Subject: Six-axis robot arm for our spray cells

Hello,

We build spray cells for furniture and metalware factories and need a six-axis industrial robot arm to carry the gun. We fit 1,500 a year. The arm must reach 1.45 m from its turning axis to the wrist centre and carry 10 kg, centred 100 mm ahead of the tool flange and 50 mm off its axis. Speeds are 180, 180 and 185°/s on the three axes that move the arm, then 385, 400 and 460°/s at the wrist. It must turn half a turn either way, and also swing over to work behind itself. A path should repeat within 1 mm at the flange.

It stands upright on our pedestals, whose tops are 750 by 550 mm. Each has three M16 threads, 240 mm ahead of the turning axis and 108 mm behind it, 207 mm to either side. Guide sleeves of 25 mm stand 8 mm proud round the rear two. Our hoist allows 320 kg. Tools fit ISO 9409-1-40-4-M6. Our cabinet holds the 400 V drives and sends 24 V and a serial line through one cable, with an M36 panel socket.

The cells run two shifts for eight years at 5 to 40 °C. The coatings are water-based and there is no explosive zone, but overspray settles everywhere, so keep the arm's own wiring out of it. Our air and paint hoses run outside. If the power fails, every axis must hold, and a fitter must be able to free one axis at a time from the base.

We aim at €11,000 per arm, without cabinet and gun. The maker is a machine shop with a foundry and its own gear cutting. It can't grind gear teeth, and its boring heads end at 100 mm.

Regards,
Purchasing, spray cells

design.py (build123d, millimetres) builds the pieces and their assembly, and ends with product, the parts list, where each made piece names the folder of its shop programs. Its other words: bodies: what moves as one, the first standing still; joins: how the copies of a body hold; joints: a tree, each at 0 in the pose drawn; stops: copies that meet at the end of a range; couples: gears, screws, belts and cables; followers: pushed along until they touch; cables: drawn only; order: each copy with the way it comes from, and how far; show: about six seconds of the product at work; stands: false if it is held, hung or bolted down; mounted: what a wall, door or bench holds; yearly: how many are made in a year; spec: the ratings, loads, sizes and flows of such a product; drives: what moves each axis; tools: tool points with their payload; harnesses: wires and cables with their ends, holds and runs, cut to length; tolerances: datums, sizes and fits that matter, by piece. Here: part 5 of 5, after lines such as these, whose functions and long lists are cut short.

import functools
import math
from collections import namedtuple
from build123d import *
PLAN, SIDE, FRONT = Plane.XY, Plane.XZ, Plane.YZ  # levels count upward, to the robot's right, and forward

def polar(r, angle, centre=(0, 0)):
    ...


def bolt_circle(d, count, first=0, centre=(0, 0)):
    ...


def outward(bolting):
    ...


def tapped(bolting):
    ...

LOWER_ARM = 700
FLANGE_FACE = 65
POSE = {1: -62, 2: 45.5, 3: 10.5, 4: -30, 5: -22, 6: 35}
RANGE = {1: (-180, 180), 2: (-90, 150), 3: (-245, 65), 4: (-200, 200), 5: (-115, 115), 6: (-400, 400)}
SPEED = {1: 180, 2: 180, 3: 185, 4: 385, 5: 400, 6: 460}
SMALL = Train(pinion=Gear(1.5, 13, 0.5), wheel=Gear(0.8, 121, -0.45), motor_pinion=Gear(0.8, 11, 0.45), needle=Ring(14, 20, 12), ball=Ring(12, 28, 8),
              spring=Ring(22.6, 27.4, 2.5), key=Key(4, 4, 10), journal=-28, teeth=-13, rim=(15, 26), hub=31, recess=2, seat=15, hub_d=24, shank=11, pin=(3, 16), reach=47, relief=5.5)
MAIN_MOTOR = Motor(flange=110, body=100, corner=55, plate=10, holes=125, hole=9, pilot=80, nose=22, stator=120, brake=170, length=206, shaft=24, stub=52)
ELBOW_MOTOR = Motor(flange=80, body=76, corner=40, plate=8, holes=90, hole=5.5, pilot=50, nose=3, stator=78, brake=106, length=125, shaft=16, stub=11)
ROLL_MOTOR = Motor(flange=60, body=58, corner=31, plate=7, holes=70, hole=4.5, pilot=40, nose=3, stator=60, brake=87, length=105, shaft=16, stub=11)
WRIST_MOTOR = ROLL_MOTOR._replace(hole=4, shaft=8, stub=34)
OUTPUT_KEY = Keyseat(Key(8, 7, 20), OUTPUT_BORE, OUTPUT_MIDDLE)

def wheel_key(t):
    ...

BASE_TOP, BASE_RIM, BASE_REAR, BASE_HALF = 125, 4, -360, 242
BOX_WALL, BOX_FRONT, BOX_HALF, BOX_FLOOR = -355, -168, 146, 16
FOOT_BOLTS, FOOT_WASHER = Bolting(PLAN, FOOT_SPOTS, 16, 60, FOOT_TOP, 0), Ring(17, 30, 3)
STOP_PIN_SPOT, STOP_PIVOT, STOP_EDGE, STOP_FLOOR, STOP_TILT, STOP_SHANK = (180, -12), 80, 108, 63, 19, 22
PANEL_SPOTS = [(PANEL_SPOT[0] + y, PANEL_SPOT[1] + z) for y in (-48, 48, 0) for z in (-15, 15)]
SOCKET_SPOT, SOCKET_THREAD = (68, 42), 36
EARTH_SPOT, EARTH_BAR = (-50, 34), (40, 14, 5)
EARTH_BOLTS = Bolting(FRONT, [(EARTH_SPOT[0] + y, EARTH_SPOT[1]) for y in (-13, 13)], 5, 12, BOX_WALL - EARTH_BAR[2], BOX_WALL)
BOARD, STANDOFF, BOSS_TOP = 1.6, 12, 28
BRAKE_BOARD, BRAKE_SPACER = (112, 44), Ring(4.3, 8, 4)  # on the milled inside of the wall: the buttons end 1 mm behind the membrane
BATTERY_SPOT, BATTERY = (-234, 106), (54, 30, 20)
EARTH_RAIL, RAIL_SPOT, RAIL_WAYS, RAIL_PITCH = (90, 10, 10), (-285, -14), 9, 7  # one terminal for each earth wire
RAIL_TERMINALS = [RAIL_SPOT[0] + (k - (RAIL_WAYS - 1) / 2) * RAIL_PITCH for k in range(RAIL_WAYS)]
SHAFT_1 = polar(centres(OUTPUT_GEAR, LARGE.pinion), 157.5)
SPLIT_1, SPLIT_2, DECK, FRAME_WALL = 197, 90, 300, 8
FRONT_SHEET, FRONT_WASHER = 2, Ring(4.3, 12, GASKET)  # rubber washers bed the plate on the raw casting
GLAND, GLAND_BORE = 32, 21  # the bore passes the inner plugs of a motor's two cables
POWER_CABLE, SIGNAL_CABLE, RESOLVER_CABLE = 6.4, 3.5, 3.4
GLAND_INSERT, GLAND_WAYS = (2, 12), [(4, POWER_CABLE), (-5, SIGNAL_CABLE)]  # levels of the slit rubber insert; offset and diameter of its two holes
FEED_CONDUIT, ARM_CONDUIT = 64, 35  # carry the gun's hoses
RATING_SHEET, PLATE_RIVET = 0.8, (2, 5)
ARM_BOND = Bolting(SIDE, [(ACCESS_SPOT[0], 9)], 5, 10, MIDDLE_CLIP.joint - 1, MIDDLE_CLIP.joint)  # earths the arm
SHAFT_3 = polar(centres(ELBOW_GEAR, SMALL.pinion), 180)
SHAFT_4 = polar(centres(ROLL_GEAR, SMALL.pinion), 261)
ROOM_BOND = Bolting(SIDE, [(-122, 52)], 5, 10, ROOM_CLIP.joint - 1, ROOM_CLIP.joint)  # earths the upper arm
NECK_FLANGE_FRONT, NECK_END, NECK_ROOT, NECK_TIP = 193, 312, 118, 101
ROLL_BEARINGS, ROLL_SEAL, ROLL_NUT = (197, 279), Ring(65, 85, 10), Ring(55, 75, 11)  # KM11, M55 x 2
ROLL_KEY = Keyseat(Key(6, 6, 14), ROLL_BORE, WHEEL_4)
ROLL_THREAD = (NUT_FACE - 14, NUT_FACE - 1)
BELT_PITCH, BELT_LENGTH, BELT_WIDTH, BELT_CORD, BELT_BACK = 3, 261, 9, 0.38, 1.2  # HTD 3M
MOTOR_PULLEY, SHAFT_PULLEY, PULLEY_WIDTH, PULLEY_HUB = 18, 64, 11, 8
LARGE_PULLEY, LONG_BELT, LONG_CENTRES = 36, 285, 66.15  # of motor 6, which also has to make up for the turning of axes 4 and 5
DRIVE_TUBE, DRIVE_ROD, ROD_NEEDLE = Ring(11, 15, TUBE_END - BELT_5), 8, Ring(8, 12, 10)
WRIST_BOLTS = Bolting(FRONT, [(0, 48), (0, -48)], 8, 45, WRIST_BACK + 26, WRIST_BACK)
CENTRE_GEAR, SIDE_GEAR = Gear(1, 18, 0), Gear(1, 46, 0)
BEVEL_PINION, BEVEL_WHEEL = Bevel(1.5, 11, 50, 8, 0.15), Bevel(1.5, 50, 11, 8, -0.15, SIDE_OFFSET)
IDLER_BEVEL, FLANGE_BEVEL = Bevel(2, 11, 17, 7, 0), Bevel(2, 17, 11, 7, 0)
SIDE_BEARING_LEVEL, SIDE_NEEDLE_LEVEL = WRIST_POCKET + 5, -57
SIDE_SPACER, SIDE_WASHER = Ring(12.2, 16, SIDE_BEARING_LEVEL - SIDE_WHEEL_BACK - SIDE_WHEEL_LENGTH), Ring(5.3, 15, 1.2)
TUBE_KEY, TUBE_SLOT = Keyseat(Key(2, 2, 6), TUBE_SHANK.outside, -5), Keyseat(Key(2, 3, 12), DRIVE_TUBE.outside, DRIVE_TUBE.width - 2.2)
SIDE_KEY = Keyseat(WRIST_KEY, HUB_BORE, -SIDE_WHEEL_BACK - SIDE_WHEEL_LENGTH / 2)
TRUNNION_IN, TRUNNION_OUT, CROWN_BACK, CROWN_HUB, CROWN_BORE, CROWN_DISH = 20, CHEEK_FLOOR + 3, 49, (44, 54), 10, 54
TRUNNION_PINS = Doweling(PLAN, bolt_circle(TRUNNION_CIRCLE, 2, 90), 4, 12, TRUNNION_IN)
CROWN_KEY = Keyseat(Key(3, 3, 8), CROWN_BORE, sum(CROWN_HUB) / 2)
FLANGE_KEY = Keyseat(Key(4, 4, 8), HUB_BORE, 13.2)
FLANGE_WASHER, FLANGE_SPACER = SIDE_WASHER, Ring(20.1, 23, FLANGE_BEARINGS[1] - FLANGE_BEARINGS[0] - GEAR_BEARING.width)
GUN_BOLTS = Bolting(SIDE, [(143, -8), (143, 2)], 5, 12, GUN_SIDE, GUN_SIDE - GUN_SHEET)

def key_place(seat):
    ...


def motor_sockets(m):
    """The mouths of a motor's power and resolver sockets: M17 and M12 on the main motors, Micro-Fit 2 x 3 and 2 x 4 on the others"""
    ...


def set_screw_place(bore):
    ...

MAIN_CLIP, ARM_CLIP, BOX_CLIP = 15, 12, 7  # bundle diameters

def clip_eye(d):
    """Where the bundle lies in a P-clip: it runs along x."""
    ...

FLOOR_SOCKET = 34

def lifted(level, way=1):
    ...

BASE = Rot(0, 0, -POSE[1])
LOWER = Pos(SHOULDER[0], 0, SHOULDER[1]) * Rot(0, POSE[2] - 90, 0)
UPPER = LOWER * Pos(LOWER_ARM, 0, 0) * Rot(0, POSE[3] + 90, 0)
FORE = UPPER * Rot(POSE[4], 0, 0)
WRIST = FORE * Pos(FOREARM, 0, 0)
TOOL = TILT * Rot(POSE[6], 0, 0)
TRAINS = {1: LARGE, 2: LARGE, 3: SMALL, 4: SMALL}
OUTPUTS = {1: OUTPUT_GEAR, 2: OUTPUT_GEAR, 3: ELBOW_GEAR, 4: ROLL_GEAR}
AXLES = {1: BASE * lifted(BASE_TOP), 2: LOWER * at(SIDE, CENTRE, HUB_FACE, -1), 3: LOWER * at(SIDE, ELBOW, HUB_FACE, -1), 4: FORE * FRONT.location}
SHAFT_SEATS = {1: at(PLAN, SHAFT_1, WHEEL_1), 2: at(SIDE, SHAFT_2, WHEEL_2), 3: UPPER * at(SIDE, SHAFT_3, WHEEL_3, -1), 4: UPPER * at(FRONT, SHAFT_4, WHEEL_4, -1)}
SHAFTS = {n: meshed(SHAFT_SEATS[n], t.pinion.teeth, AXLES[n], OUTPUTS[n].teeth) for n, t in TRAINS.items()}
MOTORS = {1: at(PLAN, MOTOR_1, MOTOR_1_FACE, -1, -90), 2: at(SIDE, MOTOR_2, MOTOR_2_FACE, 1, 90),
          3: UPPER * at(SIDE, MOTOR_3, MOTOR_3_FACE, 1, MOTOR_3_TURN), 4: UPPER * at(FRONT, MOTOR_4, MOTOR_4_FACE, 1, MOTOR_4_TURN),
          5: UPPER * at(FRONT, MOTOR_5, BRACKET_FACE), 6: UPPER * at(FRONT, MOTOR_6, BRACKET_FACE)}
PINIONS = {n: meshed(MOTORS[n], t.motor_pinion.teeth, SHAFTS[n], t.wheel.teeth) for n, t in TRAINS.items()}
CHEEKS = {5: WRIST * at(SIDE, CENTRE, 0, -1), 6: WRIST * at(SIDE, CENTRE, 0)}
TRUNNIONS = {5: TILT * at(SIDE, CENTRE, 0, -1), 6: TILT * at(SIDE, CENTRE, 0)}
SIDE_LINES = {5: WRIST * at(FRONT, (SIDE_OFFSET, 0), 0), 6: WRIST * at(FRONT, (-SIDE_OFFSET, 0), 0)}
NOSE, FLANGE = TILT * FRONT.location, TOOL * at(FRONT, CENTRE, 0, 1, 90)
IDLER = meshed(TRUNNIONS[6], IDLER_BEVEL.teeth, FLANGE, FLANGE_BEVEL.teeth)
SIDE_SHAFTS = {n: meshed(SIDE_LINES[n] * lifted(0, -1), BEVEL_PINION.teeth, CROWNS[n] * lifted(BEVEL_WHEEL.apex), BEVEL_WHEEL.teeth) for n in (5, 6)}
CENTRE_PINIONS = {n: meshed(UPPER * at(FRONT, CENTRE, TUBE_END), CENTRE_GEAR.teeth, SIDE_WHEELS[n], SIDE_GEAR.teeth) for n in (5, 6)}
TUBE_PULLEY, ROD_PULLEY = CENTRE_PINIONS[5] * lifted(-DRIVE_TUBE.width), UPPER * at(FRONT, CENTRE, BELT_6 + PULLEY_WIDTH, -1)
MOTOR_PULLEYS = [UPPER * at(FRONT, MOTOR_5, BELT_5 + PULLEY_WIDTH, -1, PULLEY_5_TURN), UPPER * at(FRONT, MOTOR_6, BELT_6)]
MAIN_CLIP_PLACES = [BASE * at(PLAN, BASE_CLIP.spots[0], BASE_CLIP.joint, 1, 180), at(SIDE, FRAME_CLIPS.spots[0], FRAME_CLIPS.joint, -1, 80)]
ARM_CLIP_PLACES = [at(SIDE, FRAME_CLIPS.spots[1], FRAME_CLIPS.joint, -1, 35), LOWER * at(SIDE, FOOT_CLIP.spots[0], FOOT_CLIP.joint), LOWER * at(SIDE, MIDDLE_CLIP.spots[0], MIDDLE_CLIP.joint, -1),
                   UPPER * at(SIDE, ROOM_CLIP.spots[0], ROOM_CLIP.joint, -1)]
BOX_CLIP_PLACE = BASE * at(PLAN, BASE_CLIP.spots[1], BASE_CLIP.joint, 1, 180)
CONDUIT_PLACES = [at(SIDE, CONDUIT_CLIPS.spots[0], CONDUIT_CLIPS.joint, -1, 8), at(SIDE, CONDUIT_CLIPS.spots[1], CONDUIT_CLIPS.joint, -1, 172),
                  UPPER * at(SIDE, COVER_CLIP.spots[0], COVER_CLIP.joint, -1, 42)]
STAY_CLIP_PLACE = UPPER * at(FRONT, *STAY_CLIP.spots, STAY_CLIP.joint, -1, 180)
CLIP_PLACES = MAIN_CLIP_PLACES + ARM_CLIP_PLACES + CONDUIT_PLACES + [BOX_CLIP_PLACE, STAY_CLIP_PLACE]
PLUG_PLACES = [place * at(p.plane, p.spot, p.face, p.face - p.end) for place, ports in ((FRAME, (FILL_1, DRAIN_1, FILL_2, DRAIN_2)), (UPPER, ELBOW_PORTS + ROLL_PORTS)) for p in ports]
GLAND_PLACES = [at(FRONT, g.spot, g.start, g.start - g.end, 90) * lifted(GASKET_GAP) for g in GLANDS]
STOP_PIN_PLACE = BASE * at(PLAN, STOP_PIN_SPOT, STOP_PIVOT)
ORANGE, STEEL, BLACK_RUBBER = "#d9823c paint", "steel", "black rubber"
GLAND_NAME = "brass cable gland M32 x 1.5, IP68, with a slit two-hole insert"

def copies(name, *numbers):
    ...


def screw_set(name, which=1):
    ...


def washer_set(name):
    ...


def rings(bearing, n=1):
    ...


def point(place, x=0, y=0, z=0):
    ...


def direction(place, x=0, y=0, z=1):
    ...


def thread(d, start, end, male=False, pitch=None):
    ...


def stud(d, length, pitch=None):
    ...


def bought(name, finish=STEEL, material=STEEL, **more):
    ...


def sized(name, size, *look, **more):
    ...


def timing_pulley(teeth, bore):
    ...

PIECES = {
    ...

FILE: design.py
    "Rod washer": bought("bronze thrust washer 8 x 14 x 1", "bronze", "phosphor bronze"), "Idler washer": bought("bronze thrust washer 12 x 24 x 1.5", "bronze", "phosphor bronze"),
    "Large preload spring": bought("crest-to-crest wave spring 45 x 37, free height 9.9, 110 N at 3.4", material="spring steel"),
    "Small preload spring": bought("crest-to-crest wave spring 28 x 22, free height 8, 35 N at 2.5", material="spring steel"),
    "Side spacer": sized("spacer sleeve", SIDE_SPACER), "Side circlip": bought("internal circlip DIN 472 28 x 1.2", material="spring steel", flexible=True),
    "Tube circlip": bought("external circlip DIN 471 15 x 1", material="spring steel", flexible=True),
    "Flange washer": sized("large washer ISO 7093, 300 HV,", FLANGE_WASHER), "Side washer": sized("large washer ISO 7093, 300 HV,", SIDE_WASHER),
    "Lock nut": bought("slotted nut KM11, M55 x 2, with locking patch", threads=[thread(ROLL_NUT.bore, (0, 0, 0), (0, 0, ROLL_NUT.width), pitch=2)]),
    "Motor pulley": timing_pulley(MOTOR_PULLEY, WRIST_MOTOR.shaft), "Large motor pulley": timing_pulley(LARGE_PULLEY, WRIST_MOTOR.shaft), "Tube pulley": timing_pulley(SHAFT_PULLEY, DRIVE_TUBE.outside), "Rod pulley": timing_pulley(SHAFT_PULLEY, DRIVE_ROD),
    **{name: bought(f"timing belt HTD {length}-3M-{BELT_WIDTH}", BLACK_RUBBER, "rubber CR") for name, length in (("Timing belt", BELT_LENGTH), ("Long timing belt", LONG_BELT))},
    "Brake board standoff": sized("spacer sleeve", BRAKE_SPACER, "brass", "brass"),
    "Board standoff": bought("hexagon standoff M4 x 12, male-female", "brass", "brass", threads=[stud(4, 8), thread(4, (0, 0, STANDOFF - 8), (0, 0, STANDOFF))]),
    "Battery": bought("lithium backup battery 3.6 V with a 250 mA fuse, in a case with lugs and leads", "blue plastic", "ABS", grams=60),
    "Floor socket": bought("heavy-duty hybrid panel socket, 22 poles 630 V 16 A and a screened 5-pole data insert, with conduit adapter", "nickel", "zinc", grams=320, threads=[stud(SOCKET_THREAD, 14)]),
    "Earth terminal": bought("earth clamp bar 40 x 14 x 5", "zinc steel"),
    "Earth rail": bought(f"earth terminal rail, {RAIL_WAYS} ways", "brass", "brass"),
    "Cable gland": bought(GLAND_NAME, "nickel", "brass", threads=[stud(GLAND, 8)]), "Gland insert": bought(GLAND_NAME, BLACK_RUBBER, "rubber NBR"),
    "Gland seal": bought("flat sealing washer for an M32 gland", BLACK_RUBBER, "rubber NBR"),
    "Front washer": sized("rubber washer", FRONT_WASHER, BLACK_RUBBER, "rubber NBR"),
    **{f"{name} clip": bought(f"P-clip {d} mm, rubber-lined steel, M5", "zinc steel") for name, d in (("Main", MAIN_CLIP), ("Arm", ARM_CLIP), ("Box", BOX_CLIP), ("Feed conduit", FEED_CONDUIT), ("Arm conduit", ARM_CONDUIT))},
    "Rating plate": bought("aluminium rating plate", "#d5d7dc paint", "aluminium"), "Warning sign": bought("self-adhesive warning plate", "#d8d414 plastic", "PET"),
    "Plate rivet": sized("round-head grooved pin ISO 8746,", PLATE_RIVET),
    "Lid label": bought("self-adhesive warning label", "white plastic", "PET"), "Earth label": bought("self-adhesive earth label", "#d5d7dc plastic", "PET"),
    "Spray gun": bought("automatic air spray gun on its manifold", "#2d3f9a paint", "aluminium", grams=420,
                        threads=[thread(5, point(SIDE.location, *c.spot, c.start), point(SIDE.location, *c.spot, c.end)) for c in tapped(GUN_BOLTS)]),
    "Air cap": bought("automatic air spray gun on its manifold", "black plastic", "aluminium", grams=40),
    "Gun knob": bought("automatic air spray gun on its manifold", "nickel", "brass", grams=10)}
PIECES["Spindle"]["threads"] = [thread(ROLL_NUT.bore, (0, 0, ROLL_THREAD[0]), (0, 0, ROLL_THREAD[1]), True, 2)]

MOTOR_NAMES = {1: ("Main", 1), 2: ("Main", 2), 3: ("Elbow", 1), 4: ("Roll", 1), 5: ("Wrist", 1), 6: ("Wrist", 2)}


def motor(n, *parts):
    return [f"{MOTOR_NAMES[n][0]} motor {part}-{MOTOR_NAMES[n][1]}" for part in parts or ("stator", "brake", "resolver", "rotor")]


def of_train(n, *parts):
    return [f"{'Large' if n < 3 else 'Small'} {part}-{2 - n % 2}" for part in parts]


def housed(n):
    """What of an axis' drive stands still in its housing."""
    return motor(n)[:3] + (motor(n, "O-ring") + of_train(n, "needle bearing", "ball bearing outer ring", "preload spring") if n in TRAINS else [])


def firsts(*names):
    return [f"{name}-1" for name in names]


WRIST_PULLEYS, WRIST_BELTS = firsts("Motor pulley", "Large motor pulley"), firsts("Timing belt", "Long timing belt")  # of motors 5 and 6
BODIES = {
    "base": ["Base-1"], "stop pin": ["Stop pin-1"],
    "frame": [*firsts("Frame", "Bottom cover", "Shoulder cover", "Shoulder oil plug", "Cable cover", "Cable cover gasket", "Rating plate", "Warning sign", "Shoulder damper",
                      "Shoulder damper sleeve", "Shoulder damper plate", "Shoulder damper screw", "Shoulder damper washer", "Front plate", "Arm clip", "Feed conduit clip", "Arm conduit clip"),
              "Shoulder damper-2", *screw_set("Front plate screw"), *copies("Plate rivet", 1, 2, 3, 4), *copies("Gland insert", 1, 2),
              "Main clip-2", *copies("Clip screw", 2, 3, 7, 8), *copies("Cable gland", 1, 2), *copies("Gland seal", 1, 2), *copies("Front washer", 1, 2), *copies("Oil plug", 1, 2, 3, 4), *copies("Main shim", 1, 2),
              *screw_set("Bottom cover screw"), *screw_set("Shoulder cover screw"), *screw_set("Cable cover screw"), *screw_set("Main motor screw"), *screw_set("Main motor screw", 2),
              *copies("Large dowel", 3, 4), *copies("Large diamond pin", 1, 2), *copies("Main bearing outer ring", 1, 2, 3, 4), *copies("Main seal", 1, 2, 3, 4), *housed(1), *housed(2)],
    "lower arm": [*firsts("Lower arm", "Shoulder cap", "Elbow cap", "Access cap", "Elbow axle", "Elbow bearing inner ring", "Arm bearing inner ring", "Small dowel"),
                  "Main axle-2", "Output wheel-2", "Output key-2", "Large dowel-2", *copies("Main bearing inner ring", 3, 4), *screw_set("Axle screw", 2),
                  *screw_set("Elbow axle screw"), *copies("Arm clip", 2, 3), *copies("Clip screw", 4, 5), "Bonding screw-2",
                  "Main liner-2", "Elbow liner-1", *washer_set("Axle"), *washer_set("Elbow axle")],
    "upper arm": [*firsts("Elbow housing", "Elbow cover", "Elbow bearing outer ring", "Elbow outer seal", "Elbow inner seal", "Elbow damper", "Elbow damper plate", "Elbow damper screw",
                          "Elbow damper sleeve", "Elbow shim", "Service cap", "Motor cover", "Motor cover gasket", "Motor bracket", "Neck", "Neck seal", "Partition seal"),
                  "Elbow damper-2", "Elbow damper washer-1", "Bracket shim-1", "Bonding screw-1", "Harness bracket-1", *copies("Arm clip", 4, 5), "Arm conduit clip-2", *copies("Clip screw", 6, 9, 11), *washer_set("Neck"),
                  *copies("Arm bearing outer ring", 1, 2, 3), *copies("Small dowel", 2, 3), *copies("Small diamond pin", 1, 2), *copies("Oil plug", 5, 6, 7, 8), *WRIST_BELTS,
                  *(c for name in ("Elbow cover", "Motor cover", "Elbow motor", "Roll motor", "Motor bracket", "Harness bracket", "Wrist motor", "Neck") for c in screw_set(f"{name} screw")),
                  *(c for n in (3, 4, 5, 6) for c in housed(n))],
    "forearm": [*firsts("Spindle", "Roll wheel", "Lock nut", "Forearm tube", "Bearing carrier", "Carrier seal", "Wrist fork", "Mark plate", "Rod bearing outer ring"), "Large key-3",
                *copies("Arm bearing inner ring", 2, 3), *copies("Small dowel", 4, 5), "Small diamond pin-3", *copies("Small ball bearing outer ring", 3, 4), *screw_set("Forearm screw"), *washer_set("Forearm"), "Spindle seal-1",
                *washer_set("Wrist"), *copies("Side shim", 1, 2, 3, 4),
                *(c for name in ("Tube bearing outer ring", "Wrist screw", "Wrist oil plug", "Mark screw", "Wrist cover", "Side circlip", "Side needle bearing", "Tilt bearing outer ring", "Tilt seal")
                  for c in copies(name, 1, 2))],
    "tilt": [*firsts("Tilt body", "Drive trunnion", "Idler trunnion", "Tilt wheel", "Tilt cap", "Flange seal", "Gear bearing outer ring", "Flange bearing outer ring"),
             *screw_set("Tilt wheel screw"), *screw_set("Trunnion screw"), *copies("Trunnion dowel", *range(1, 7)),
             *(c for name in ("Tilt bearing inner ring", "Tilt shim", "Trunnion O-ring", "Idler needle bearing") for c in copies(name, 1, 2))],
    "flange": [*firsts("Tool flange", "Flange gear", "Flange key", "Bevel shim", "Flange spacer", "Flange washer", "Flange gear screw", "Gun bracket", "Spray gun", "Air cap", "Gun knob",
                       "Gear bearing inner ring", "Flange bearing inner ring"), *screw_set("Tool screw"), *screw_set("Gun screw")],
    **{f"shaft {n}": of_train(n, "shaft", "wheel", "key", "ball bearing inner ring") for n in TRAINS},
    **{f"rotor {n}": motor(n, "rotor") + of_train(n, "pinion", "cross pin") for n in TRAINS},
    **{f"rotor {k + 4}": [f"Wrist motor rotor-{k}", WRIST_PULLEYS[k - 1], f"Pulley set screw-{k}"] for k in (1, 2)},
    **{f"shaft {k + 4}": [f"Side shaft-{k}", f"Side wheel-{k}", f"Side spacer-{k}", f"Side washer-{k}", f"Side screw-{k}", f"Small key-{k + 2}", f"Small ball bearing inner ring-{k + 2}"] for k in (1, 2)},
    "drive tube": [*firsts("Drive tube", "Rod needle bearing", "Tube pinion", "Tube key", "Tube circlip", "Tube pulley"), "Pulley set screw-3", *copies("Tube bearing inner ring", 1, 2)],
    "drive rod": [*firsts("Drive rod", "Rod pinion", "Rod washer", "Rod bearing inner ring", "Rod pulley"), "Pulley set screw-4"],
    "idler": ["Idler shaft-1", "Crown wheel-1", "Crown key-1", "Idler shim-1", *copies("Idler washer", 1, 2)]}

PRESSED = {  # into or onto each piece
    "Base-1": [*firsts("Base cap", "Large dowel"), *copies("Small dowel", 6, 7)], "Gauge cover-1": copies("Small dowel", 6, 7),
    "Frame-1": [*copies("Large dowel", 3, 4), *copies("Large diamond pin", 1, 2), *copies("Main bearing outer ring", 2, 4), *copies("Main seal", 2, 4), "Large needle bearing-2", *copies("Plate rivet", 1, 2, 3, 4)],
    "Bottom cover-1": firsts("Main bearing outer ring", "Main seal", "Large needle bearing"), "Shoulder cover-1": ["Main bearing outer ring-3", "Main seal-3"],
    **{f"Main axle-{n}": [f"Output wheel-{n}", f"Main liner-{n}", *copies("Main bearing inner ring", 2 * n - 1, 2 * n)] for n in (1, 2)},
    **{of_train(n, "shaft")[0]: of_train(n, "wheel", "ball bearing inner ring") for n in TRAINS}, **{motor(n, "rotor")[0]: of_train(n, "cross pin") for n in TRAINS},
    "Lower arm-1": [*firsts("Shoulder cap", "Elbow cap", "Access cap", "Small dowel"), "Large dowel-2"],
    "Elbow axle-1": firsts("Elbow liner", "Elbow bearing inner ring", "Arm bearing inner ring"),
    "Elbow housing-1": [*firsts("Arm bearing outer ring", "Elbow inner seal", "Partition seal", "Service cap"), *copies("Small dowel", 2, 3), *copies("Small diamond pin", 1, 2)],
    "Elbow cover-1": firsts("Elbow bearing outer ring", "Elbow outer seal", "Small needle bearing"),
    "Neck-1": [*copies("Arm bearing outer ring", 2, 3), "Neck seal-1", "Small needle bearing-2"],
    "Spindle-1": ["Roll wheel-1", *copies("Arm bearing inner ring", 2, 3), "Tube bearing outer ring-1", "Spindle seal-1", "Small dowel-4"],
    "Forearm tube-1": ["Bearing carrier-1", "Small dowel-5", "Small diamond pin-3"], "Bearing carrier-1": ["Tube bearing outer ring-2", "Carrier seal-1"],
    "Drive tube-1": ["Rod needle bearing-1", "Tube pinion-1"], "Drive rod-1": firsts("Rod pinion", "Rod bearing inner ring"),
    "Wrist fork-1": [c for name in ("Wrist cover", "Side needle bearing", "Tilt seal") for c in copies(name, 1, 2)],
    **{f"Side shaft-{k}": [f"Small ball bearing inner ring-{k + 2}"] for k in (1, 2)},
    "Tilt body-1": firsts("Tilt cap", "Flange seal", "Gear bearing outer ring", "Flange bearing outer ring"),
    "Tool flange-1": firsts("Flange gear", "Gear bearing inner ring", "Flange bearing inner ring"),
    "Drive trunnion-1": ["Tilt bearing inner ring-1", *copies("Trunnion dowel", 1, 2, 3, 4)],
    "Idler trunnion-1": ["Tilt bearing inner ring-2", *copies("Idler needle bearing", 1, 2), *copies("Trunnion dowel", 5, 6)],
    "Idler shaft-1": ["Crown wheel-1"]}
JOINS = [*([part, host, "press"] for host, parts in PRESSED.items() for part in parts),
         *([*of_train(n, "pinion"), *motor(n, "rotor"), "glue"] for n in TRAINS),  # retaining compound, which also keeps oil out of the rotor's bore
         *([f"{name} {part}", f"{name} damper plate-1", "glue"] for name in ("Shoulder", "Elbow") for part in ("damper-1", "damper-2", "damper sleeve-1")),
         ["Stop pin dowel-1", "Base-1", "glue"], ["Lid label-1", "Box lid-1", "glue"], ["Earth label-1", "Base-1", "glue"], ["Warning sign-1", "Frame-1", "glue"]]


def hinge(name, on, moves, place, **more):
    return {"name": name, "type": "hinge", "on": on, "moves": moves, "at": point(place), "axis": direction(place), **more}


LINKS = ["base", "frame", "lower arm", "upper arm", "forearm", "tilt", "flange"]
AXES = {1: AXLES[1], 2: AXLES[2], 3: AXLES[3], 4: AXLES[4] * lifted(NECK_END), 5: CHEEKS[5], 6: FLANGE}
HOUSINGS = {1: "frame", 2: "frame", **dict.fromkeys((3, 4, 5, 6), "upper arm")}
JOINTS = [*(hinge(f"axis {n}", LINKS[n - 1], LINKS[n], AXES[n], range=[end - POSE[n] for end in RANGE[n]]) for n in AXES),
          *(hinge(f"shaft {n}", HOUSINGS[n], f"shaft {n}", SHAFT_SEATS[n]) for n in TRAINS), *(hinge(f"rotor {n}", HOUSINGS[n], f"rotor {n}", MOTORS[n]) for n in AXES),
          *(hinge(f"shaft {n}", "forearm", f"shaft {n}", SIDE_LINES[n] * lifted(SIDE_BEARING_LEVEL)) for n in (5, 6)),
          *(hinge(name, "forearm", name, AXES[4]) for name in ("drive tube", "drive rod")), hinge("idler", "tilt", "idler", CHEEKS[6]),
          hinge("stop pin", "base", "stop pin", STOP_PIN_PLACE * FRONT.location, range=[-STOP_TILT, STOP_TILT], holds_by="load")]
STOPS = [{"joint": "stop pin", "at": way * STOP_TILT, "between": ["Stop pin-1", "Base-1"]} for way in (-1, 1)]
FOLLOWERS = [{"joint": "stop pin", "between": ["Stop pin-1", "Bottom cover-1"], "pushed": True}]


def couple(follows, drive, ratio, *between):
    return {"follows": follows, "drive": drive, "ratio": ratio, "between": list(between)}


OUTPUT_COPIES = {1: "Output wheel-1", 2: "Output wheel-2", 3: "Elbow axle-1", 4: "Roll wheel-1"}
# Motors 5 and 6 stand in the upper arm, so both also turn with axis 4, and motor 6 with axis 5 as well, and the controller allows for it;
# the couples give each train with the other axes at rest, and "with" names only the nearest axis
COUPLES = [
    *(couple(f"shaft {n}", f"axis {n}", OUTPUTS[n].teeth / t.pinion.teeth, *of_train(n, "shaft"), OUTPUT_COPIES[n]) for n, t in TRAINS.items()),
    *(couple(f"rotor {n}", f"shaft {n}", (-1 if n == 2 else 1) * t.wheel.teeth / t.motor_pinion.teeth, *of_train(n, "pinion", "wheel")) for n, t in TRAINS.items()),
    couple("idler", "axis 6", -FLANGE_BEVEL.teeth / IDLER_BEVEL.teeth, "Idler shaft-1", "Flange gear-1"),
    *(c for k, crown, bevel, centre, wheel in ((1, "axis 5", "Tilt", "drive tube", "Tube"), (2, "idler", "Crown", "drive rod", "Rod")) for c in [
        couple(f"shaft {k + 4}", crown, BEVEL_WHEEL.teeth / BEVEL_PINION.teeth, f"Side shaft-{k}", f"{bevel} wheel-1"),
        couple(centre, f"shaft {k + 4}", -SIDE_GEAR.teeth / CENTRE_GEAR.teeth, f"{wheel} pinion-1", f"Side wheel-{k}"),
        {"follows": f"rotor {k + 4}", "drive": centre, "between": [WRIST_PULLEYS[k - 1], f"{wheel} pulley-1"], "belt": WRIST_BELTS[k - 1]}])]

# N m: rated, without end, and peak, for emergency stops and the hardest starts; the controller limits the peaks of axis 3 and of the wrist.
TORQUES = {1: (580, 1500), 2: (580, 1500), 3: (190, 340), 4: (36, 90), 5: (22, 45), 6: (8, 20)}
DRIVES = [{"joint": f"axis {n}", "by": motor(n, "stator", "rotor"), "rated": rated, "peak": peak, "speed": SPEED[n], "brake": True, **({"with": f"axis {n - 1}"} if n > 4 else {})}
          for n, (rated, peak) in TORQUES.items()]


# ---------------------------------------------------------------- order of assembly
def put(place, travel, *steps):
    """Steps that all come along the z of place, from its + side if travel is positive. A step is a copy or a list of copies."""
    return [{"put": [step] if isinstance(step, str) else step, "from": direction(place, z=math.copysign(1, travel)), "travel": abs(travel)} for step in steps]


def aside(name, first, *steps):
    return {"group": name, "steps": [{"put": [first] if isinstance(first, str) else first}, *steps]}


def keyed(name, shaft, key, wheel, place, seat, travel, *more):
    return aside(name, shaft, *put(place * key_place(seat), 15, key), *put(place, travel, wheel, *more))


def clipped(clip, screw, travel=130):
    return put(CLIP_PLACES[screw - 1], travel, clip, f"Clip screw-{screw}")


def plugged(*plugs):
    return [step for k in plugs for step in put(PLUG_PLACES[k - 1], 25, f"Oil plug-{k}")]


UP, RIGHT, REAR_WALL, AHEAD = PLAN.location, SIDE.location, BASE * FRONT.location, UPPER * FRONT.location
SUB_ASSEMBLIES = [  # ball bearings are pressed onto their shafts at the bench, by the inner ring, and slide into their blind seats
    # Taper roller bearings come apart: at the bench each cone is pressed onto its axle, and each cup into its housing.
    # One cone of each axle reaches behind the intermediate wheel: axles 1 and 3 go in meshed with their shafts, and axle 2 takes that cone last, its far end on an anvil.
    *(aside(f"axle {n}", f"Main axle-{n}", *put(AXLES[n] * key_place(OUTPUT_KEY), 15, f"Output key-{n}"), *put(AXLES[n], 220, f"Output wheel-{n}", f"Main bearing inner ring-{2 * n}"),
            *put(AXLES[n], -60, *near_cone), *put(AXLES[n], -220, f"Main liner-{n}")) for n, near_cone in ((1, ["Main bearing inner ring-1"]), (2, []))),
    *(keyed(f"intermediate {n}", *of_train(n, "shaft", "key", "wheel"), SHAFTS[n], wheel_key(t), 50, of_train(n, "ball bearing outer ring", "ball bearing inner ring")) for n, t in TRAINS.items()),
    *(aside(f"motor {n}", motor(n), *put(MOTORS[n], 40, *of_train(n, "pinion")), *put(PINIONS[n] * FRONT.location, 30, *of_train(n, "cross pin")),
            *put(MOTORS[n], 90, *motor(n, "O-ring"))) for n in TRAINS),
    aside("bottom cover", "Bottom cover-1", *put(UP, 80, "Main seal-1", "Main shim-1", "Main bearing outer ring-1", "Large needle bearing-1")),
    aside("shoulder cover", "Shoulder cover-1", *put(RIGHT, -60, "Main seal-3", "Main shim-2", "Main bearing outer ring-3")),
    aside("elbow cover", "Elbow cover-1", *put(RIGHT, -50, "Elbow outer seal-1", "Elbow shim-1", "Elbow bearing outer ring-1", "Small needle bearing-1")),
    *(aside(f"{name} damper", f"{name} damper plate-1", *put(RIGHT, 25, f"{name} damper sleeve-1", copies(f"{name} damper", 1, 2))) for name in ("Shoulder", "Elbow")),
    aside("axle 3", "Elbow axle-1", *put(AXLES[3], -50, "Elbow bearing inner ring-1"), *put(AXLES[3], 150, "Arm bearing inner ring-1"), *put(AXLES[3], -150, "Elbow liner-1")),
    *(aside(f"gear set {n}", f"@axle {n}", {"put": [f"@intermediate {n}"], "path": [direction(place, *shaft, 0)]}) for n, place, shaft in ((1, UP, SHAFT_1), (3, UPPER * RIGHT, SHAFT_3))),
    aside("wrist motors", "Motor bracket-1", *put(AHEAD, -60, motor(5), motor(6)), *put(AHEAD, 50, screw_set("Wrist motor screw"), WRIST_PULLEYS),
          *(step for k, place in enumerate(MOTOR_PULLEYS, 1) for step in put(place * set_screw_place(WRIST_MOTOR.shaft), 10, f"Pulley set screw-{k}"))),
    aside("spindle", "Spindle-1", *put(AHEAD, -190, "Arm bearing inner ring-3"), *put(AHEAD, 20, "Small dowel-4")),
    aside("neck", "Neck-1", *put(AHEAD, -100, "Small needle bearing-2", "Arm bearing outer ring-2"), *put(AHEAD, 220, "Arm bearing outer ring-3", "@spindle", "Neck seal-1"),
          *put(AHEAD, -100, "Arm bearing inner ring-2", "Lock nut-1"), *put(AXLES[4] * key_place(ROLL_KEY), 15, "Large key-3"),
          *put(AHEAD, -40, "Roll wheel-1", rings("Tube bearing"), "Spindle seal-1")),
    aside("forearm tube", "Forearm tube-1", *put(AHEAD, 20, ["Small dowel-5", "Small diamond pin-3"])), aside("bearing carrier", "Bearing carrier-1", *put(AHEAD, 30, "Carrier seal-1")),
    aside("tube pinion", "Tube pinion-1", *put(CENTRE_PINIONS[5] * key_place(TUBE_KEY), 15, "Tube key-1")),
    aside("drive tube", "Drive tube-1", *put(AHEAD, -20, "Rod needle bearing-1"), *put(AHEAD, 30, "Tube circlip-1", rings("Tube bearing", 2), "@tube pinion")),
    aside("drive rod", "Drive rod-1", *put(AHEAD, 40, "Rod washer-1", "Rod pinion-1", rings("Rod bearing"))),
    *(aside(f"side shaft {k}", f"Side shaft-{k}", *put(AHEAD, -50, rings("Small ball bearing", k + 2), f"Side spacer-{k}"),
            *put(SIDE_SHAFTS[k + 4] * key_place(SIDE_KEY), 15, f"Small key-{k + 2}")) for k in (1, 2)),
    aside("tool flange", "Tool flange-1", *put(FLANGE * key_place(FLANGE_KEY), 15, "Flange key-1")),
    aside("tilt", "Tilt body-1", *put(NOSE, 70, rings("Flange bearing"), "Flange seal-1", "@tool flange"),
          *put(NOSE, -70, "Flange spacer-1", rings("Gear bearing"), "Bevel shim-1", "Flange gear-1", "Flange washer-1", "Flange gear screw-1", "Tilt cap-1"),
          *(step for k in (1, 2) for step in put(TRUNNIONS[k + 4], 10, f"Trunnion O-ring-{k}"))),
    aside("idler", "Idler trunnion-1", *put(IDLER, 30, "Idler needle bearing-2"),
          *put(IDLER, -60, copies("Trunnion dowel", 5, 6), "Tilt shim-2", rings("Tilt bearing", 2), "Idler needle bearing-1", "Idler washer-1", "Idler shaft-1"),
          *put(IDLER, 30, "Idler washer-2", "Idler shim-1"), *put(IDLER * key_place(CROWN_KEY), 15, "Crown key-1"), *put(IDLER, 30, "Crown wheel-1")),  # the pinion's face stands on the anvil
    aside("drive trunnion", "Drive trunnion-1", *put(TRUNNIONS[5], -30, copies("Trunnion dowel", 1, 2), "Tilt shim-1", rings("Tilt bearing")), *put(TRUNNIONS[5], 30, copies("Trunnion dowel", 3, 4))),
    aside("wrist", "Wrist fork-1",
          *put(AHEAD, -140, copies("Side needle bearing", 1, 2), copies("Side shim", 1, 2), "@side shaft 1", "@side shaft 2", copies("Side shim", 3, 4), copies("Side circlip", 1, 2),
               "@drive rod", *(copies(f"Side {part}", 1, 2) for part in ("wheel", "washer", "screw"))),
          *put(NOSE, 110, "@tilt"),
          *(step for k, trunnion in ((1, ["@drive trunnion", "Tilt wheel-1", screw_set("Tilt wheel screw")]), (2, ["@idler", screw_set("Trunnion screw")])) for step in put(
              CHEEKS[k + 4], 70, f"Tilt seal-{k}", *trunnion, f"Wrist cover-{k}")),
          *put(CHEEKS[6], 30, "Mark plate-1", screw_set("Mark screw")), *put(WRIST, -30, copies("Wrist oil plug", 1, 2)))]
GEARBOX = aside(
    "gearbox", "Frame-1",
    *put(UP, -200, "Main seal-2", "Main bearing outer ring-2", "Large preload spring-1", "@gear set 1",
         ["Large dowel-3", "Large diamond pin-1"], "@bottom cover", screw_set("Bottom cover screw")),
    *put(RIGHT, 200, "Main seal-4", "Main bearing outer ring-4", "Large needle bearing-2", "@axle 2", "@intermediate 2", "Main bearing inner ring-3",
         "Large preload spring-2", ["Large dowel-4", "Large diamond pin-2"], "@shoulder cover", screw_set("Shoulder cover screw"), "Shoulder oil plug-1",
         "@Shoulder damper", "Shoulder damper washer-1", "Shoulder damper screw-1", firsts("Rating plate", "Warning sign"), copies("Plate rivet", 1, 2, 3, 4)),
    *put(FRONT.location, 20, copies("Front washer", 1, 2), "Front plate-1", screw_set("Front plate screw")), *plugged(1, 2, 3, 4), *clipped("Feed conduit clip-1", 7, 15), *clipped("Arm conduit clip-1", 8))
UPPER_ARM = aside(
    "upper arm", "Elbow housing-1",
    *put(RIGHT, 130, "Elbow inner seal-1", "Arm bearing outer ring-1", "Small preload spring-1", "@gear set 3",
         ["Small dowel-2", "Small diamond pin-1"], "@elbow cover", screw_set("Elbow cover screw"), "@Elbow damper", "Elbow damper washer-1", "Elbow damper screw-1", "Service cap-1"),
    *plugged(5, 6, 7, 8), *put(AHEAD, 110, "Partition seal-1", "Small preload spring-2"),
    {"put": ["@intermediate 4"], "path": [direction(AHEAD, 0, 0, SMALL.ball.width + 0.5), direction(AHEAD, -SHAFT_4[0], -SHAFT_4[1], 0), direction(AHEAD, 0, 0, 100)]},
    *put(AHEAD, 160, ["Small dowel-3", "Small diamond pin-2"], "@neck", washer_set("Neck"), screw_set("Neck screw"), "@forearm tube", washer_set("Forearm"), screw_set("Forearm screw"),
         "@bearing carrier"),
    {"put": ["@motor 4"], "path": [direction(UPPER, -34, 0, 0), direction(UPPER, 0, 120, 0)]}, {"put": screw_set("Roll motor screw"), "path": [direction(UPPER, -122, 0, 0), direction(UPPER, 0, 120, 0)]},
    *put(RIGHT, -200, "@motor 3", screw_set("Elbow motor screw"), "Bonding screw-1"),
    *put(AHEAD, 480, "@drive tube", "@wrist"),
    *({"put": [f"Wrist {part}-{k}"], "path": [direction(WRIST, WRIST_BOLTS.length + 2, 0, 0), direction(WRIST, 0, 0, z)]} for k, (_, z) in enumerate(WRIST_BOLTS.spots, 1) for part in ("washer", "screw")),
    *(step for k, name, place, bore, off in ((3, "Tube pulley-1", TUBE_PULLEY, DRIVE_TUBE.outside, 43), (4, "Rod pulley-1", ROD_PULLEY, DRIVE_ROD, 22)) for step in [
        {"put": [name], "path": [direction(UPPER, -off, 0, 0), direction(UPPER, 0, 0, 25), direction(UPPER, 0, 140, 0)]}, *put(place * set_screw_place(bore), 30, f"Pulley set screw-{k}")]),
    *put(RIGHT, -160, "Bracket shim-1", "@wrist motors"),
    *({"put": [belt], "in_place": "wound"} for belt in WRIST_BELTS),  # closed belts, slipped over the pulleys while the bracket is loose
    *put(RIGHT, -30, screw_set("Motor bracket screw")))
ORDER = [
    {"put": ["Base-1"]}, *put(UP, 90, firsts("Stop pin", "Large dowel"), copies("Small dowel", 6, 7), "Gauge cover-1"), *put(REAR_WALL, 120, "Stop pin dowel-1"),
    *SUB_ASSEMBLIES, GEARBOX, *put(UP, 100, "@gearbox"), *put(UP, -160, screw_set("Axle screw")),
    *(step for n in (1, 2) for step in put(MOTORS[n], -230, f"@motor {n}", screw_set("Main motor screw", n))),
    aside("lower arm", "Lower arm-1", *put(RIGHT, -30, ["Large dowel-2", "Small dowel-1"]), *put(RIGHT, -70, "Bonding screw-2")), *put(RIGHT, 130, "@lower arm", washer_set("Axle"), screw_set("Axle screw", 2)),
    UPPER_ARM, *put(RIGHT, -60, "@upper arm"), *put(RIGHT, 130, washer_set("Elbow axle"), screw_set("Elbow axle screw")),
    *put(UP, 130, copies("Board standoff", 1, 2, 3, 4), "Measurement board-1", copies("Board screw", 1, 2, 3, 4), "Battery-1", screw_set("Battery screw"), "Earth rail-1", screw_set("Earth rail screw")),
    *put(REAR_WALL, -40, "Button cover-1", copies("Button cover bush", *range(1, len(PANEL_SPOTS) + 1)), screw_set("Button cover middle screw"), screw_set("Button cover screw")),
    *put(REAR_WALL, 20, copies("Brake board standoff", 1, 2, 3, 4)), {"put": ["Brake board-1"], "path": [direction(REAR_WALL, 0, 0, 20), direction(UP, 0, 0, 80)]},
    *put(REAR_WALL, 20, copies("Board nut", 1, 2, 3, 4)), *put(REAR_WALL, -40, "Floor socket-1", "Earth terminal-1", screw_set("Earth screw"), "Earth label-1"), *clipped("Box clip-1", 10),
    *(step for k, place in enumerate(GLAND_PLACES, 1) for step in put(place, 15, f"Gland seal-{k}", [f"Cable gland-{k}", f"Gland insert-{k}"])),
    aside("harness bracket", "Harness bracket-1", *clipped("Arm clip-5", 11, 20)), *put(RIGHT, -60, "@harness bracket", screw_set("Harness bracket screw")),
    *(step for screw, clip in enumerate([*copies("Main clip", 1, 2), *copies("Arm clip", 1, 2, 3, 4)], 1) for step in clipped(clip, screw)),
    *put(UP, 30, "Lid gasket-1", "Box lid-1", screw_set("Lid screw"), "Lid label-1"), *put(UP, -40, "Base cap-1"), *put(RIGHT, 30, firsts("Shoulder cap", "Elbow cap")),
    *put(RIGHT, -50, "Access cap-1", "Cable cover gasket-1", "Cable cover-1", screw_set("Cable cover screw"), "Motor cover gasket-1", "Motor cover-1", screw_set("Motor cover screw")),
    *clipped("Arm conduit clip-2", 9), *put(FLANGE, 100, "Gun bracket-1", screw_set("Tool screw"), firsts("Spray gun", "Air cap", "Gun knob")), *put(TOOL * RIGHT, 30, screw_set("Gun screw")),
    *({"put": [f"Foot {part}-{k}"], "path": [direction(UP, z=FOOT_BOLTS.length + 5), direction(BASE, *out, 0)]}
      for k, out in enumerate(((0, 120), (0, -120), (120, 0)), 1) for part in ("washer", "bolt"))]

# ---------------------------------------------------------------- wiring
# The drives, the stop circuit and all supplies stand in the control cabinet and reach the floor socket through one hybrid cable.
# The cabinet fuses each supply, and its drives limit each motor's current and heating (I2t).
#   Motor power: six inverters, 400 V three-phase; 4 A (12 A peak) to motors 1 and 2, 2 A (6 A) to motor 3, 0.7 A (2 A) to motors 4 to 6.
#   Brakes: 24 V, 2.7 A, switched by the cabinet's brake contactor, through one diode each on the brake board; a stop cuts inverters and brakes.
#     Each coil discharges into a 33 V suppressor, so that its brake closes at once.
#   Brake release buttons: 24 V, 2.7 A, unswitched; each button works its brake through a transistor.
#     With the power off, the release battery pack feeds them through poles 20 and 21 of the floor socket.
#   Measurement board: 24 V, 0.2 A; it excites the six resolvers, samples each one's sine and cosine together, and reports over RS-485;
#     with the cabinet off it goes on counting turns, in short bursts from the 3.6 V battery. All screens end on its ground.
#   Earth: floor socket to the rail in the base, and from there one wire each to the lower arm, the elbow housing and every motor.
PHASE_WIRES = {1: ("AWG18", 4), 2: ("AWG18", 4), 3: ("AWG22", 2), 4: ("AWG24", 0.7), 5: ("AWG24", 0.7), 6: ("AWG24", 0.7)}
BRAKE_AMPS = {1: 0.7, 2: 0.7, 3: 0.4, 4: 0.3, 5: 0.3, 6: 0.3}
RESOLVER_CORES = [("EXC_P", "red"), ("EXC_N", "black"), ("SIN{}_P", "yellow"), ("SIN{}_N", "blue"), ("COS{}_P", "white"), ("COS{}_N", "brown"), ("GND", "screen")]
ROBOT_WIRE = "PTFE flex 600 V"


def hold(clip, place, d):
    return {"by": clip, "at": point(place * clip_eye(d)), "along": direction(place, 1, 0, 0)}


def motor_ends(n, m):
    """The power plug and the resolver plug."""
    for name, mouth, round_plug, flat_plug in zip("mr", motor_sockets(m), ("M17 7", "M12 8"), ("Micro-Fit 2x3", "Micro-Fit 2x4")):
        place = MOTORS[n] * mouth
        end = {"at": point(place), "out": direction(place), "row": direction(place, 1, 0, 0), "keyed": f"coding key and label for axis {n}"}
        yield f"{name}{n}", {**end, "on": motor(n)[0], "by": round_plug, "exit": direction(MOTORS[n])} if m is MAIN_MOTOR else {**end, "on": motor(n, "resolver")[0], "by": flat_plug}


def rail_end(way):
    return {"on": "Earth rail-1", "by": "ferrule", "at": point(BASE, RAIL_TERMINALS[way], RAIL_SPOT[1] + EARTH_RAIL[1] / 2, BOSS_TOP + EARTH_RAIL[2] / 2),
            "out": direction(BASE, 0, 1, 0), "row": direction(BASE, 1, 0, 0), "pitch": RAIL_PITCH}


def bond_end(screw, place, bolting, way):
    return {"on": screw, "by": "ring M5", "at": point(place * RIGHT, *bolting.spots[0], bolting.joint), "out": direction(place, way, 0, 0), "row": direction(RIGHT, z=outward(bolting))}


# The motor phases part at two plug pairs in the connector box, so that the socket's leads and the robot's harness are both finished on the bench.
INLINE = {"main": ("Mini-Fit 2x3", (-262, 40, 70)), "arm": ("Mini-Fit 2x6", (-262, 40, 100))}


def inline_ends(way, other):
    return {name: {"by": plug, "at": point(BASE, *spot), "out": direction(BASE, 0, way, 0), "row": direction(BASE, 1, 0, 0), "mates": f"{other}.{name}"} for name, (plug, spot) in INLINE.items()}


# Motors 1 and 2 stand outside. Each has two jacketed cables, which are threaded in through its gland and plugged to the harness in the cable room
MOTOR_PAIRS = {1: [(-25, 72, 337), (-25, 48, 326)], 2: [(100, 28, 364), (100, 16, 342)]}


def pair_ends(n, way, other):
    """The power and the resolver plug pair of motor 1 or 2; way is +1 on the gland's side."""
    return {name: {"by": plug, "body": "frame", "at": list(spot), "out": direction(GLAND_PLACES[n - 1], z=way), "row": [0, 1, 0], "mates": f"{other}.{name}", "keyed": f"coding key and label for axis {n}"}
            for name, plug, spot in zip((f"power_{n}", f"signal_{n}"), ("Mini-Fit 2x3", "Micro-Fit 2x4"), MOTOR_PAIRS[n])}


def power_plug(n):
    return f"power_{n}" if n in MOTOR_PAIRS else f"m{n}"


def phases(n):
    """Net, pins of the floor socket, the plug pair and the motor, wire, and amps."""
    size, amps = PHASE_WIRES[n]
    return [(f"{phase}{n}", f"floor.{3 * n - 3 + k}", f"main.{3 * n - 3 + k}" if n < 3 else f"arm.{3 * n - 9 + k}", f"{power_plug(n)}.{k}", f"{size} {colour} {ROBOT_WIRE}", amps)
            for k, phase, colour in ((1, "U", "brown"), (2, "V", "black"), (3, "W", "grey"))]


def axis_wires(n):
    return [*([net, inline, on_motor, wire, amps] for net, _, inline, on_motor, wire, amps in phases(n)),
            ["PE", f"earth.{n}", f"{power_plug(n)}.4", f"{PHASE_WIRES[n][0]} green-yellow {ROBOT_WIRE}"],
            [f"BRAKE{n}", f"brakes.{n}", f"{power_plug(n)}.5", f"AWG24 orange {ROBOT_WIRE}", BRAKE_AMPS[n]],
            ["BRAKE_0V", f"brakes.{n + 6}", f"{power_plug(n)}.6", f"AWG24 blue {ROBOT_WIRE}", BRAKE_AMPS[n]]]


def covered(cover, *via):
    return {"via": list(via), "cover": cover}


def resolver_cores(n, first=0):
    return [[net.format(n), str(first + k), str(k), colour, 0.02] for k, (net, colour) in enumerate(RESOLVER_CORES, 1)]


def motor_cables(n, *lengths):
    """lengths: inside and outside the gland, of the power cable and of the resolver cable."""
    place, ways = GLAND_PLACES[n - 1], (("power", "m"), ("signal", "r"))
    cores = [*((net, wire.split()[1], amps) for net, *_, wire, amps in phases(n)), ("PE", "green-yellow", 0), (f"BRAKE{n}", "orange 0.25 mm2", BRAKE_AMPS[n]), ("BRAKE_0V", "blue 0.25 mm2", BRAKE_AMPS[n])]
    return {"name": f"Motor {n} cables", "after": "Clip screw-6", "ends": {**pair_ends(n, 1, "Robot harness"), **dict(motor_ends(n, MAIN_MOTOR))},
            "holds": {f"{name}_gland": {"by": f"Gland insert-{n}", "at": point(place, offset, 0, sum(GLAND_INSERT) / 2), "along": direction(place)} for (name, _), (offset, _) in zip(ways, GLAND_WAYS)},
            "runs": [[f"{name}_{n}", inside, f"{name}_gland", outside, f"{plug}{n}"] for (name, plug), (inside, outside) in zip(ways, lengths)],
            "cables": [{"kind": "4x0.75+2x0.25 PUR servo cable, 600 V", "d": POWER_CABLE, "from": f"power_{n}", "to": f"m{n}", "cores": [[net, str(k), str(k), *core] for k, (net, *core) in enumerate(cores, 1)]},
                       {"kind": "3x2x0.08 screened PUR cable, 600 V", "d": SIGNAL_CABLE, "from": f"signal_{n}", "to": f"r{n}", "cores": resolver_cores(n)}]}


SOCKET_PINS = [*bolt_circle(28, 18, 0, SOCKET_SPOT), *bolt_circle(17, 4, 0, SOCKET_SPOT), *bolt_circle(5, 5, 0, SOCKET_SPOT)]

SOCKET_LEADS = {
    "name": "Socket leads", "after": "Clip screw-6",
    "ends": {"floor": {"on": "Floor socket-1", "by": "lead", "at": point(REAR_WALL, *SOCKET_SPOT, BOX_WALL + 14), "out": direction(REAR_WALL),
                       "pins": {str(k): point(REAR_WALL, *s, BOX_WALL + 14) for k, s in enumerate(SOCKET_PINS, 1)}},
             "earth": rail_end(0), "link": {"board": "Measurement board-1", "ref": "J1"}, "release": {"board": "Brake board-1", "ref": "J1"}, **inline_ends(1, "Robot harness")},
    "holds": {"box": hold("Box clip-1", BOX_CLIP_PLACE, BOX_CLIP)},
    "runs": [["floor", 55, "box"], ["box", 50, "main"], ["box", 75, "arm"], ["floor", 90, "earth"], ["floor", 200, "link"], ["floor", 140, "release"]],
    "wires": [*([net, floor, inline, wire, amps] for n in AXES for net, floor, inline, _, wire, amps in phases(n)), ["PE", "floor.19", "earth.1", f"AWG16 green-yellow {ROBOT_WIRE}"],
              *([net, f"floor.{20 + k}", f"release.{k + 1}", f"AWG20 {colour} {ROBOT_WIRE}", sum(BRAKE_AMPS.values())]
                for k, (net, colour) in enumerate((("BUTTON_24V", "red"), ("BRAKE_0V", "blue"), ("RELEASE", "orange"))))],
    "cables": [{"kind": "4x0.14 screened twisted-pair cable, 600 V", "d": 3.4, "from": "floor", "to": "link",
                "cores": [[net, str(22 + k), str(k), colour, amps] for k, (net, colour, amps) in enumerate(
                    (("+24V", "red", 0.2), ("GND", "black", 0.2), ("A", "white", 0.02), ("B", "brown", 0.02), ("GND", "screen", 0)), 1)]}]}
ROBOT_HARNESS = {  # its clips are closed with each axis in the middle of its range
    "name": "Robot harness", "after": "Clip screw-6",
    "ends": {**inline_ends(-1, "Socket leads"), "earth": rail_end(1), "arm_earth": bond_end("Bonding screw-2", LOWER, ARM_BOND, 1), "room_earth": bond_end("Bonding screw-1", UPPER, ROOM_BOND, -1),
             **{name: {"board": "Measurement board-1", "ref": ref} for name, ref in (("resolvers_1", "J2"), ("resolvers_4", "J3"))}, "brakes": {"board": "Brake board-1", "ref": "J2"},
             **pair_ends(1, -1, "Motor 1 cables"), **pair_ends(2, -1, "Motor 2 cables"),
             **{name: end for n, m in enumerate((ELBOW_MOTOR, ROLL_MOTOR, WRIST_MOTOR, WRIST_MOTOR), 3) for name, end in motor_ends(n, m)}},
    "holds": {**{name: hold(f"Main clip-{k + 1}", MAIN_CLIP_PLACES[k], MAIN_CLIP) for k, name in enumerate(("base", "frame"))},
              **{name: hold(f"Arm clip-{k + 1}", ARM_CLIP_PLACES[k], ARM_CLIP) for k, name in enumerate(("shoulder", "arm_foot", "arm_middle", "room"))},
              "elbow": hold("Arm clip-5", STAY_CLIP_PLACE, ARM_CLIP)},
    "runs": [["main", 80, "base"], ["arm", 95, "base"], ["earth", 120, "base"], ["brakes", 155, "base"], ["resolvers_1", 135, "base"], ["resolvers_4", 155, "base"],
             covered("braid", "base", 555, point(BASE, -60, 0, 50), [0, 0, BASE_TOP], [0, 0, DECK - 20], "frame"),
             covered("ties", "frame", 165, [15, 85, 425], [22, 90, 370], "power_1"), ["frame", 220, [30, 80, 432], [45, 75, 360], "signal_1"],
             covered("ties", "frame", 140, [28, 48, 425], [50, 35, 385], "power_2"), ["frame", 195, [18, 30, 435], [35, 5, 385], "signal_2"],
             covered("braid", "frame", 70, "shoulder", 430, [110, 80, 480], point(AXLES[2], z=190), point(AXLES[2], z=-30), "arm_foot", 370, "arm_middle",
                     592, point(LOWER, LOWER_ARM - 45, -220), point(AXLES[3], z=-35), point(AXLES[3], z=100), "elbow",
                     200, point(UPPER, -28, 109, -7), point(UPPER, -56, 75, -5), point(UPPER, -54, 25, -2), "room"),
             ["arm_middle", 45, "arm_earth"], ["room", 80, "room_earth"],
             *(run for plug, (a, b, c, d) in (("m", (130, 160, 100, 110)), ("r", (130, 150, 100, 120))) for run in [
                 ["room", a, point(UPPER, -140, 25, 22), f"{plug}3"], ["room", b, point(UPPER, -112, 22, 8), point(UPPER, -72, 42, -12), f"{plug}4"],
                 ["room", c, point(UPPER, -118, -4, 42), f"{plug}5"], ["room", d, point(UPPER, -122, 28, 30), f"{plug}6"]])],
    "wires": [*(wire for n in AXES for wire in axis_wires(n)), *(["PE", f"earth.{k}", f"{end}.1", f"AWG18 green-yellow {ROBOT_WIRE}"] for k, end in ((7, "arm_earth"), (8, "room_earth")))],
    "cables": [{"kind": "3x2x0.05 screened PTFE torsion robot cable, 600 V", "d": RESOLVER_CABLE, "from": f"resolvers_{1 if n < 4 else 4}", "to": f"signal_{n}" if n in MOTOR_PAIRS else f"r{n}",
                "cores": resolver_cores(n, (n - 1) % 3 * len(RESOLVER_CORES))} for n in AXES]}
BATTERY_LEAD = {
    "name": "Battery lead", "after": "Clip screw-6",
    "ends": {"cell": {"on": "Battery-1", "by": "lead", "at": point(BASE, BATTERY_SPOT[0], BATTERY_SPOT[1] - BATTERY[1] / 2, BOSS_TOP + 5), "out": direction(BASE, 0, -1, 0)},
             "board": {"board": "Measurement board-1", "ref": "J4"}},
    "runs": [["cell", 155, point(BASE, BATTERY_SPOT[0], 0, 26), "board"]], "wires": [["VBAT", "cell.1", "board.1", "AWG26 red", 0.01], ["GND", "cell.2", "board.2", "AWG26 black", 0.01]]}
HARNESSES = [SOCKET_LEADS, ROBOT_HARNESS, motor_cables(1, (85, 77), (85, 100)), motor_cables(2, (100, 75), (105, 74)), BATTERY_LEAD]


def dress(d, finish, *way):
    """A hose or lead of the installation, through (body, point); at each point it runs from the one before toward the next. A point on no body only steers."""
    points = [Vector(*p) for _, p in way]
    headings = [(points[min(k + 1, len(way) - 1)] - points[max(k - 1, 0)]).normalized() for k in range(len(way))]
    return {"d": d, "finish": finish, "through": [[body, list(p), [round(c, 3) for c in heading]] for (body, p), heading in zip(way, headings) if body]}


def gun_hose(d, finish, u, v, *on_gun):
    """From the conduit along the forearm to the gun; u and v are its place in the bundle."""
    return dress(d, finish, *(("upper arm", p) for p in (point(CONDUIT_HEAD, 0, u, v), point(CONDUIT_HEAD, 50, u, v), point(UPPER, 120, 138 + v, 30 - u))),
                 *(("forearm", point(FORE, x, y + v, z - u)) for x, y, z in ((337, 30, 69), (448, -6, 76), (528, -16, 78), (597, -16, 74))),
                 *(("flange", point(TOOL, *p)) for p in on_gun))


FEED_END, CONDUIT_FOOT, CONDUIT_HEAD = (place * clip_eye(d) for place, d in zip(CONDUIT_PLACES, (FEED_CONDUIT, ARM_CONDUIT, ARM_CONDUIT)))
BLUE = "#3553b8 plastic"
CABLES = [  # the conduits, the gun's air and paint hoses and the floor leads are the installer's, and are drawn without their fittings
    dress(FEED_CONDUIT, "black plastic", ("frame", point(FEED_END, 8)), ("frame", point(FEED_END, -30)), ("frame", (-322, 5, 308)), ("frame", (-426, 5, 246)), ("base", (-553, 5, 128)), ("base", (-720, 5, 34))),
    dress(ARM_CONDUIT, "black plastic", *(("frame", p) for p in (point(CONDUIT_FOOT, -10), point(CONDUIT_FOOT, 20), (-176, 5, 588), (-237, 5, 647), (-255, 10, 729), (-222, 25, 825))),
          (None, (-100, 50, 880)), (None, point(UPPER, -279, 105, -376)), *(("upper arm", p) for p in (point(UPPER, -233, 130, -216), point(CONDUIT_HEAD, -95), point(CONDUIT_HEAD, -20), point(CONDUIT_HEAD, 10)))),
    *(gun_hose(8, BLUE, u, v, (88, 12 + v, 30 - u), (138, v - 12, 10 - u)) for u, v in bolt_circle(10, 3)),
    gun_hose(6, "#c9cfce plastic", 5, 7.5, (68, -12, 38), (94, -35, 12), (120, -37, 0), (132, -35, 10), (138, -22, 17)),
    dress(21, "white plastic", *(("forearm", point(FORE, *p)) for p in ((443, -5, 76), (453, -7, 76)))),  # the tape that binds the hoses
    dress(50, "black plastic", *(("base", point(BASE, BOX_WALL - x, SOCKET_SPOT[0] - y, z)) for x, y, z in ((FLOOR_SOCKET, 0, SOCKET_SPOT[1]), (75, 0, 37), (135, 16, 28), (205, 50, 25)))),
    dress(4, "#b9cf3c plastic", *(("base", point(BASE, *p)) for p in [
        (EARTH_BOLTS.head, *EARTH_SPOT), (-385, -48, 22), *((-408 - 3.5 * k, *polar(14, 90 * k, (-48, 17))) for k in range(15)), (-496, -36, 11), (-553, -18, 3)]))]


# The trunnions' dowels carry torque and stay round, so their holes are reamed to a close position.
PIN_POSITION = 0.015
TOLERANCES = {piece: {"features": [{"at": point(plane.location, *spot, level), "d": TRUNNION_PINS.d, "position": PIN_POSITION} for level in levels for spot in TRUNNION_PINS.spots]}
              for piece, plane, levels in (("Tilt body", SIDE, (TRUNNION_IN - 3, 3 - TRUNNION_IN)), ("Drive trunnion", PLAN, (TRUNNION_IN + 3, TRUNNION_OUT - 3)),
                                           ("Idler trunnion", PLAN, (TRUNNION_IN + 3,)), ("Tilt wheel", PLAN, (TRUNNION_OUT + 3,)))}

product = {
    "name": "Six-axis industrial robot arm", "yearly": 1500, "pieces": PIECES, "bodies": BODIES, "joins": JOINS, "joints": JOINTS, "stops": STOPS, "followers": FOLLOWERS,
    "couples": COUPLES, "drives": DRIVES, "tolerances": TOLERANCES,
    "tools": [{"on": "Tool flange-1", "at": point(FLANGE, z=FLANGE_FACE), "payload_kg": 10}], "order": ORDER, "cables": CABLES, "harnesses": HARNESSES,
    "stands": False, "mounted": ["Base-1", *copies("Foot bolt", 1, 2, 3)],
    "spec": {"grams": 250600, "mates": [["Tool flange-1", "PCD 40"]]},
    "show": [{"move": dict(zip((f"axis {n}" for n in AXES), angles)), "seconds": seconds} for angles, seconds in (
        ((25, -35, -5, 30, 75, -35), 1.5), ((-28, -5, -18, -20, 95, 40), 1.5), ((22, 2, -28, 75, -30, -90), 1.5), ((0, 0, 0, 0, 0, 0), 1.5))]}
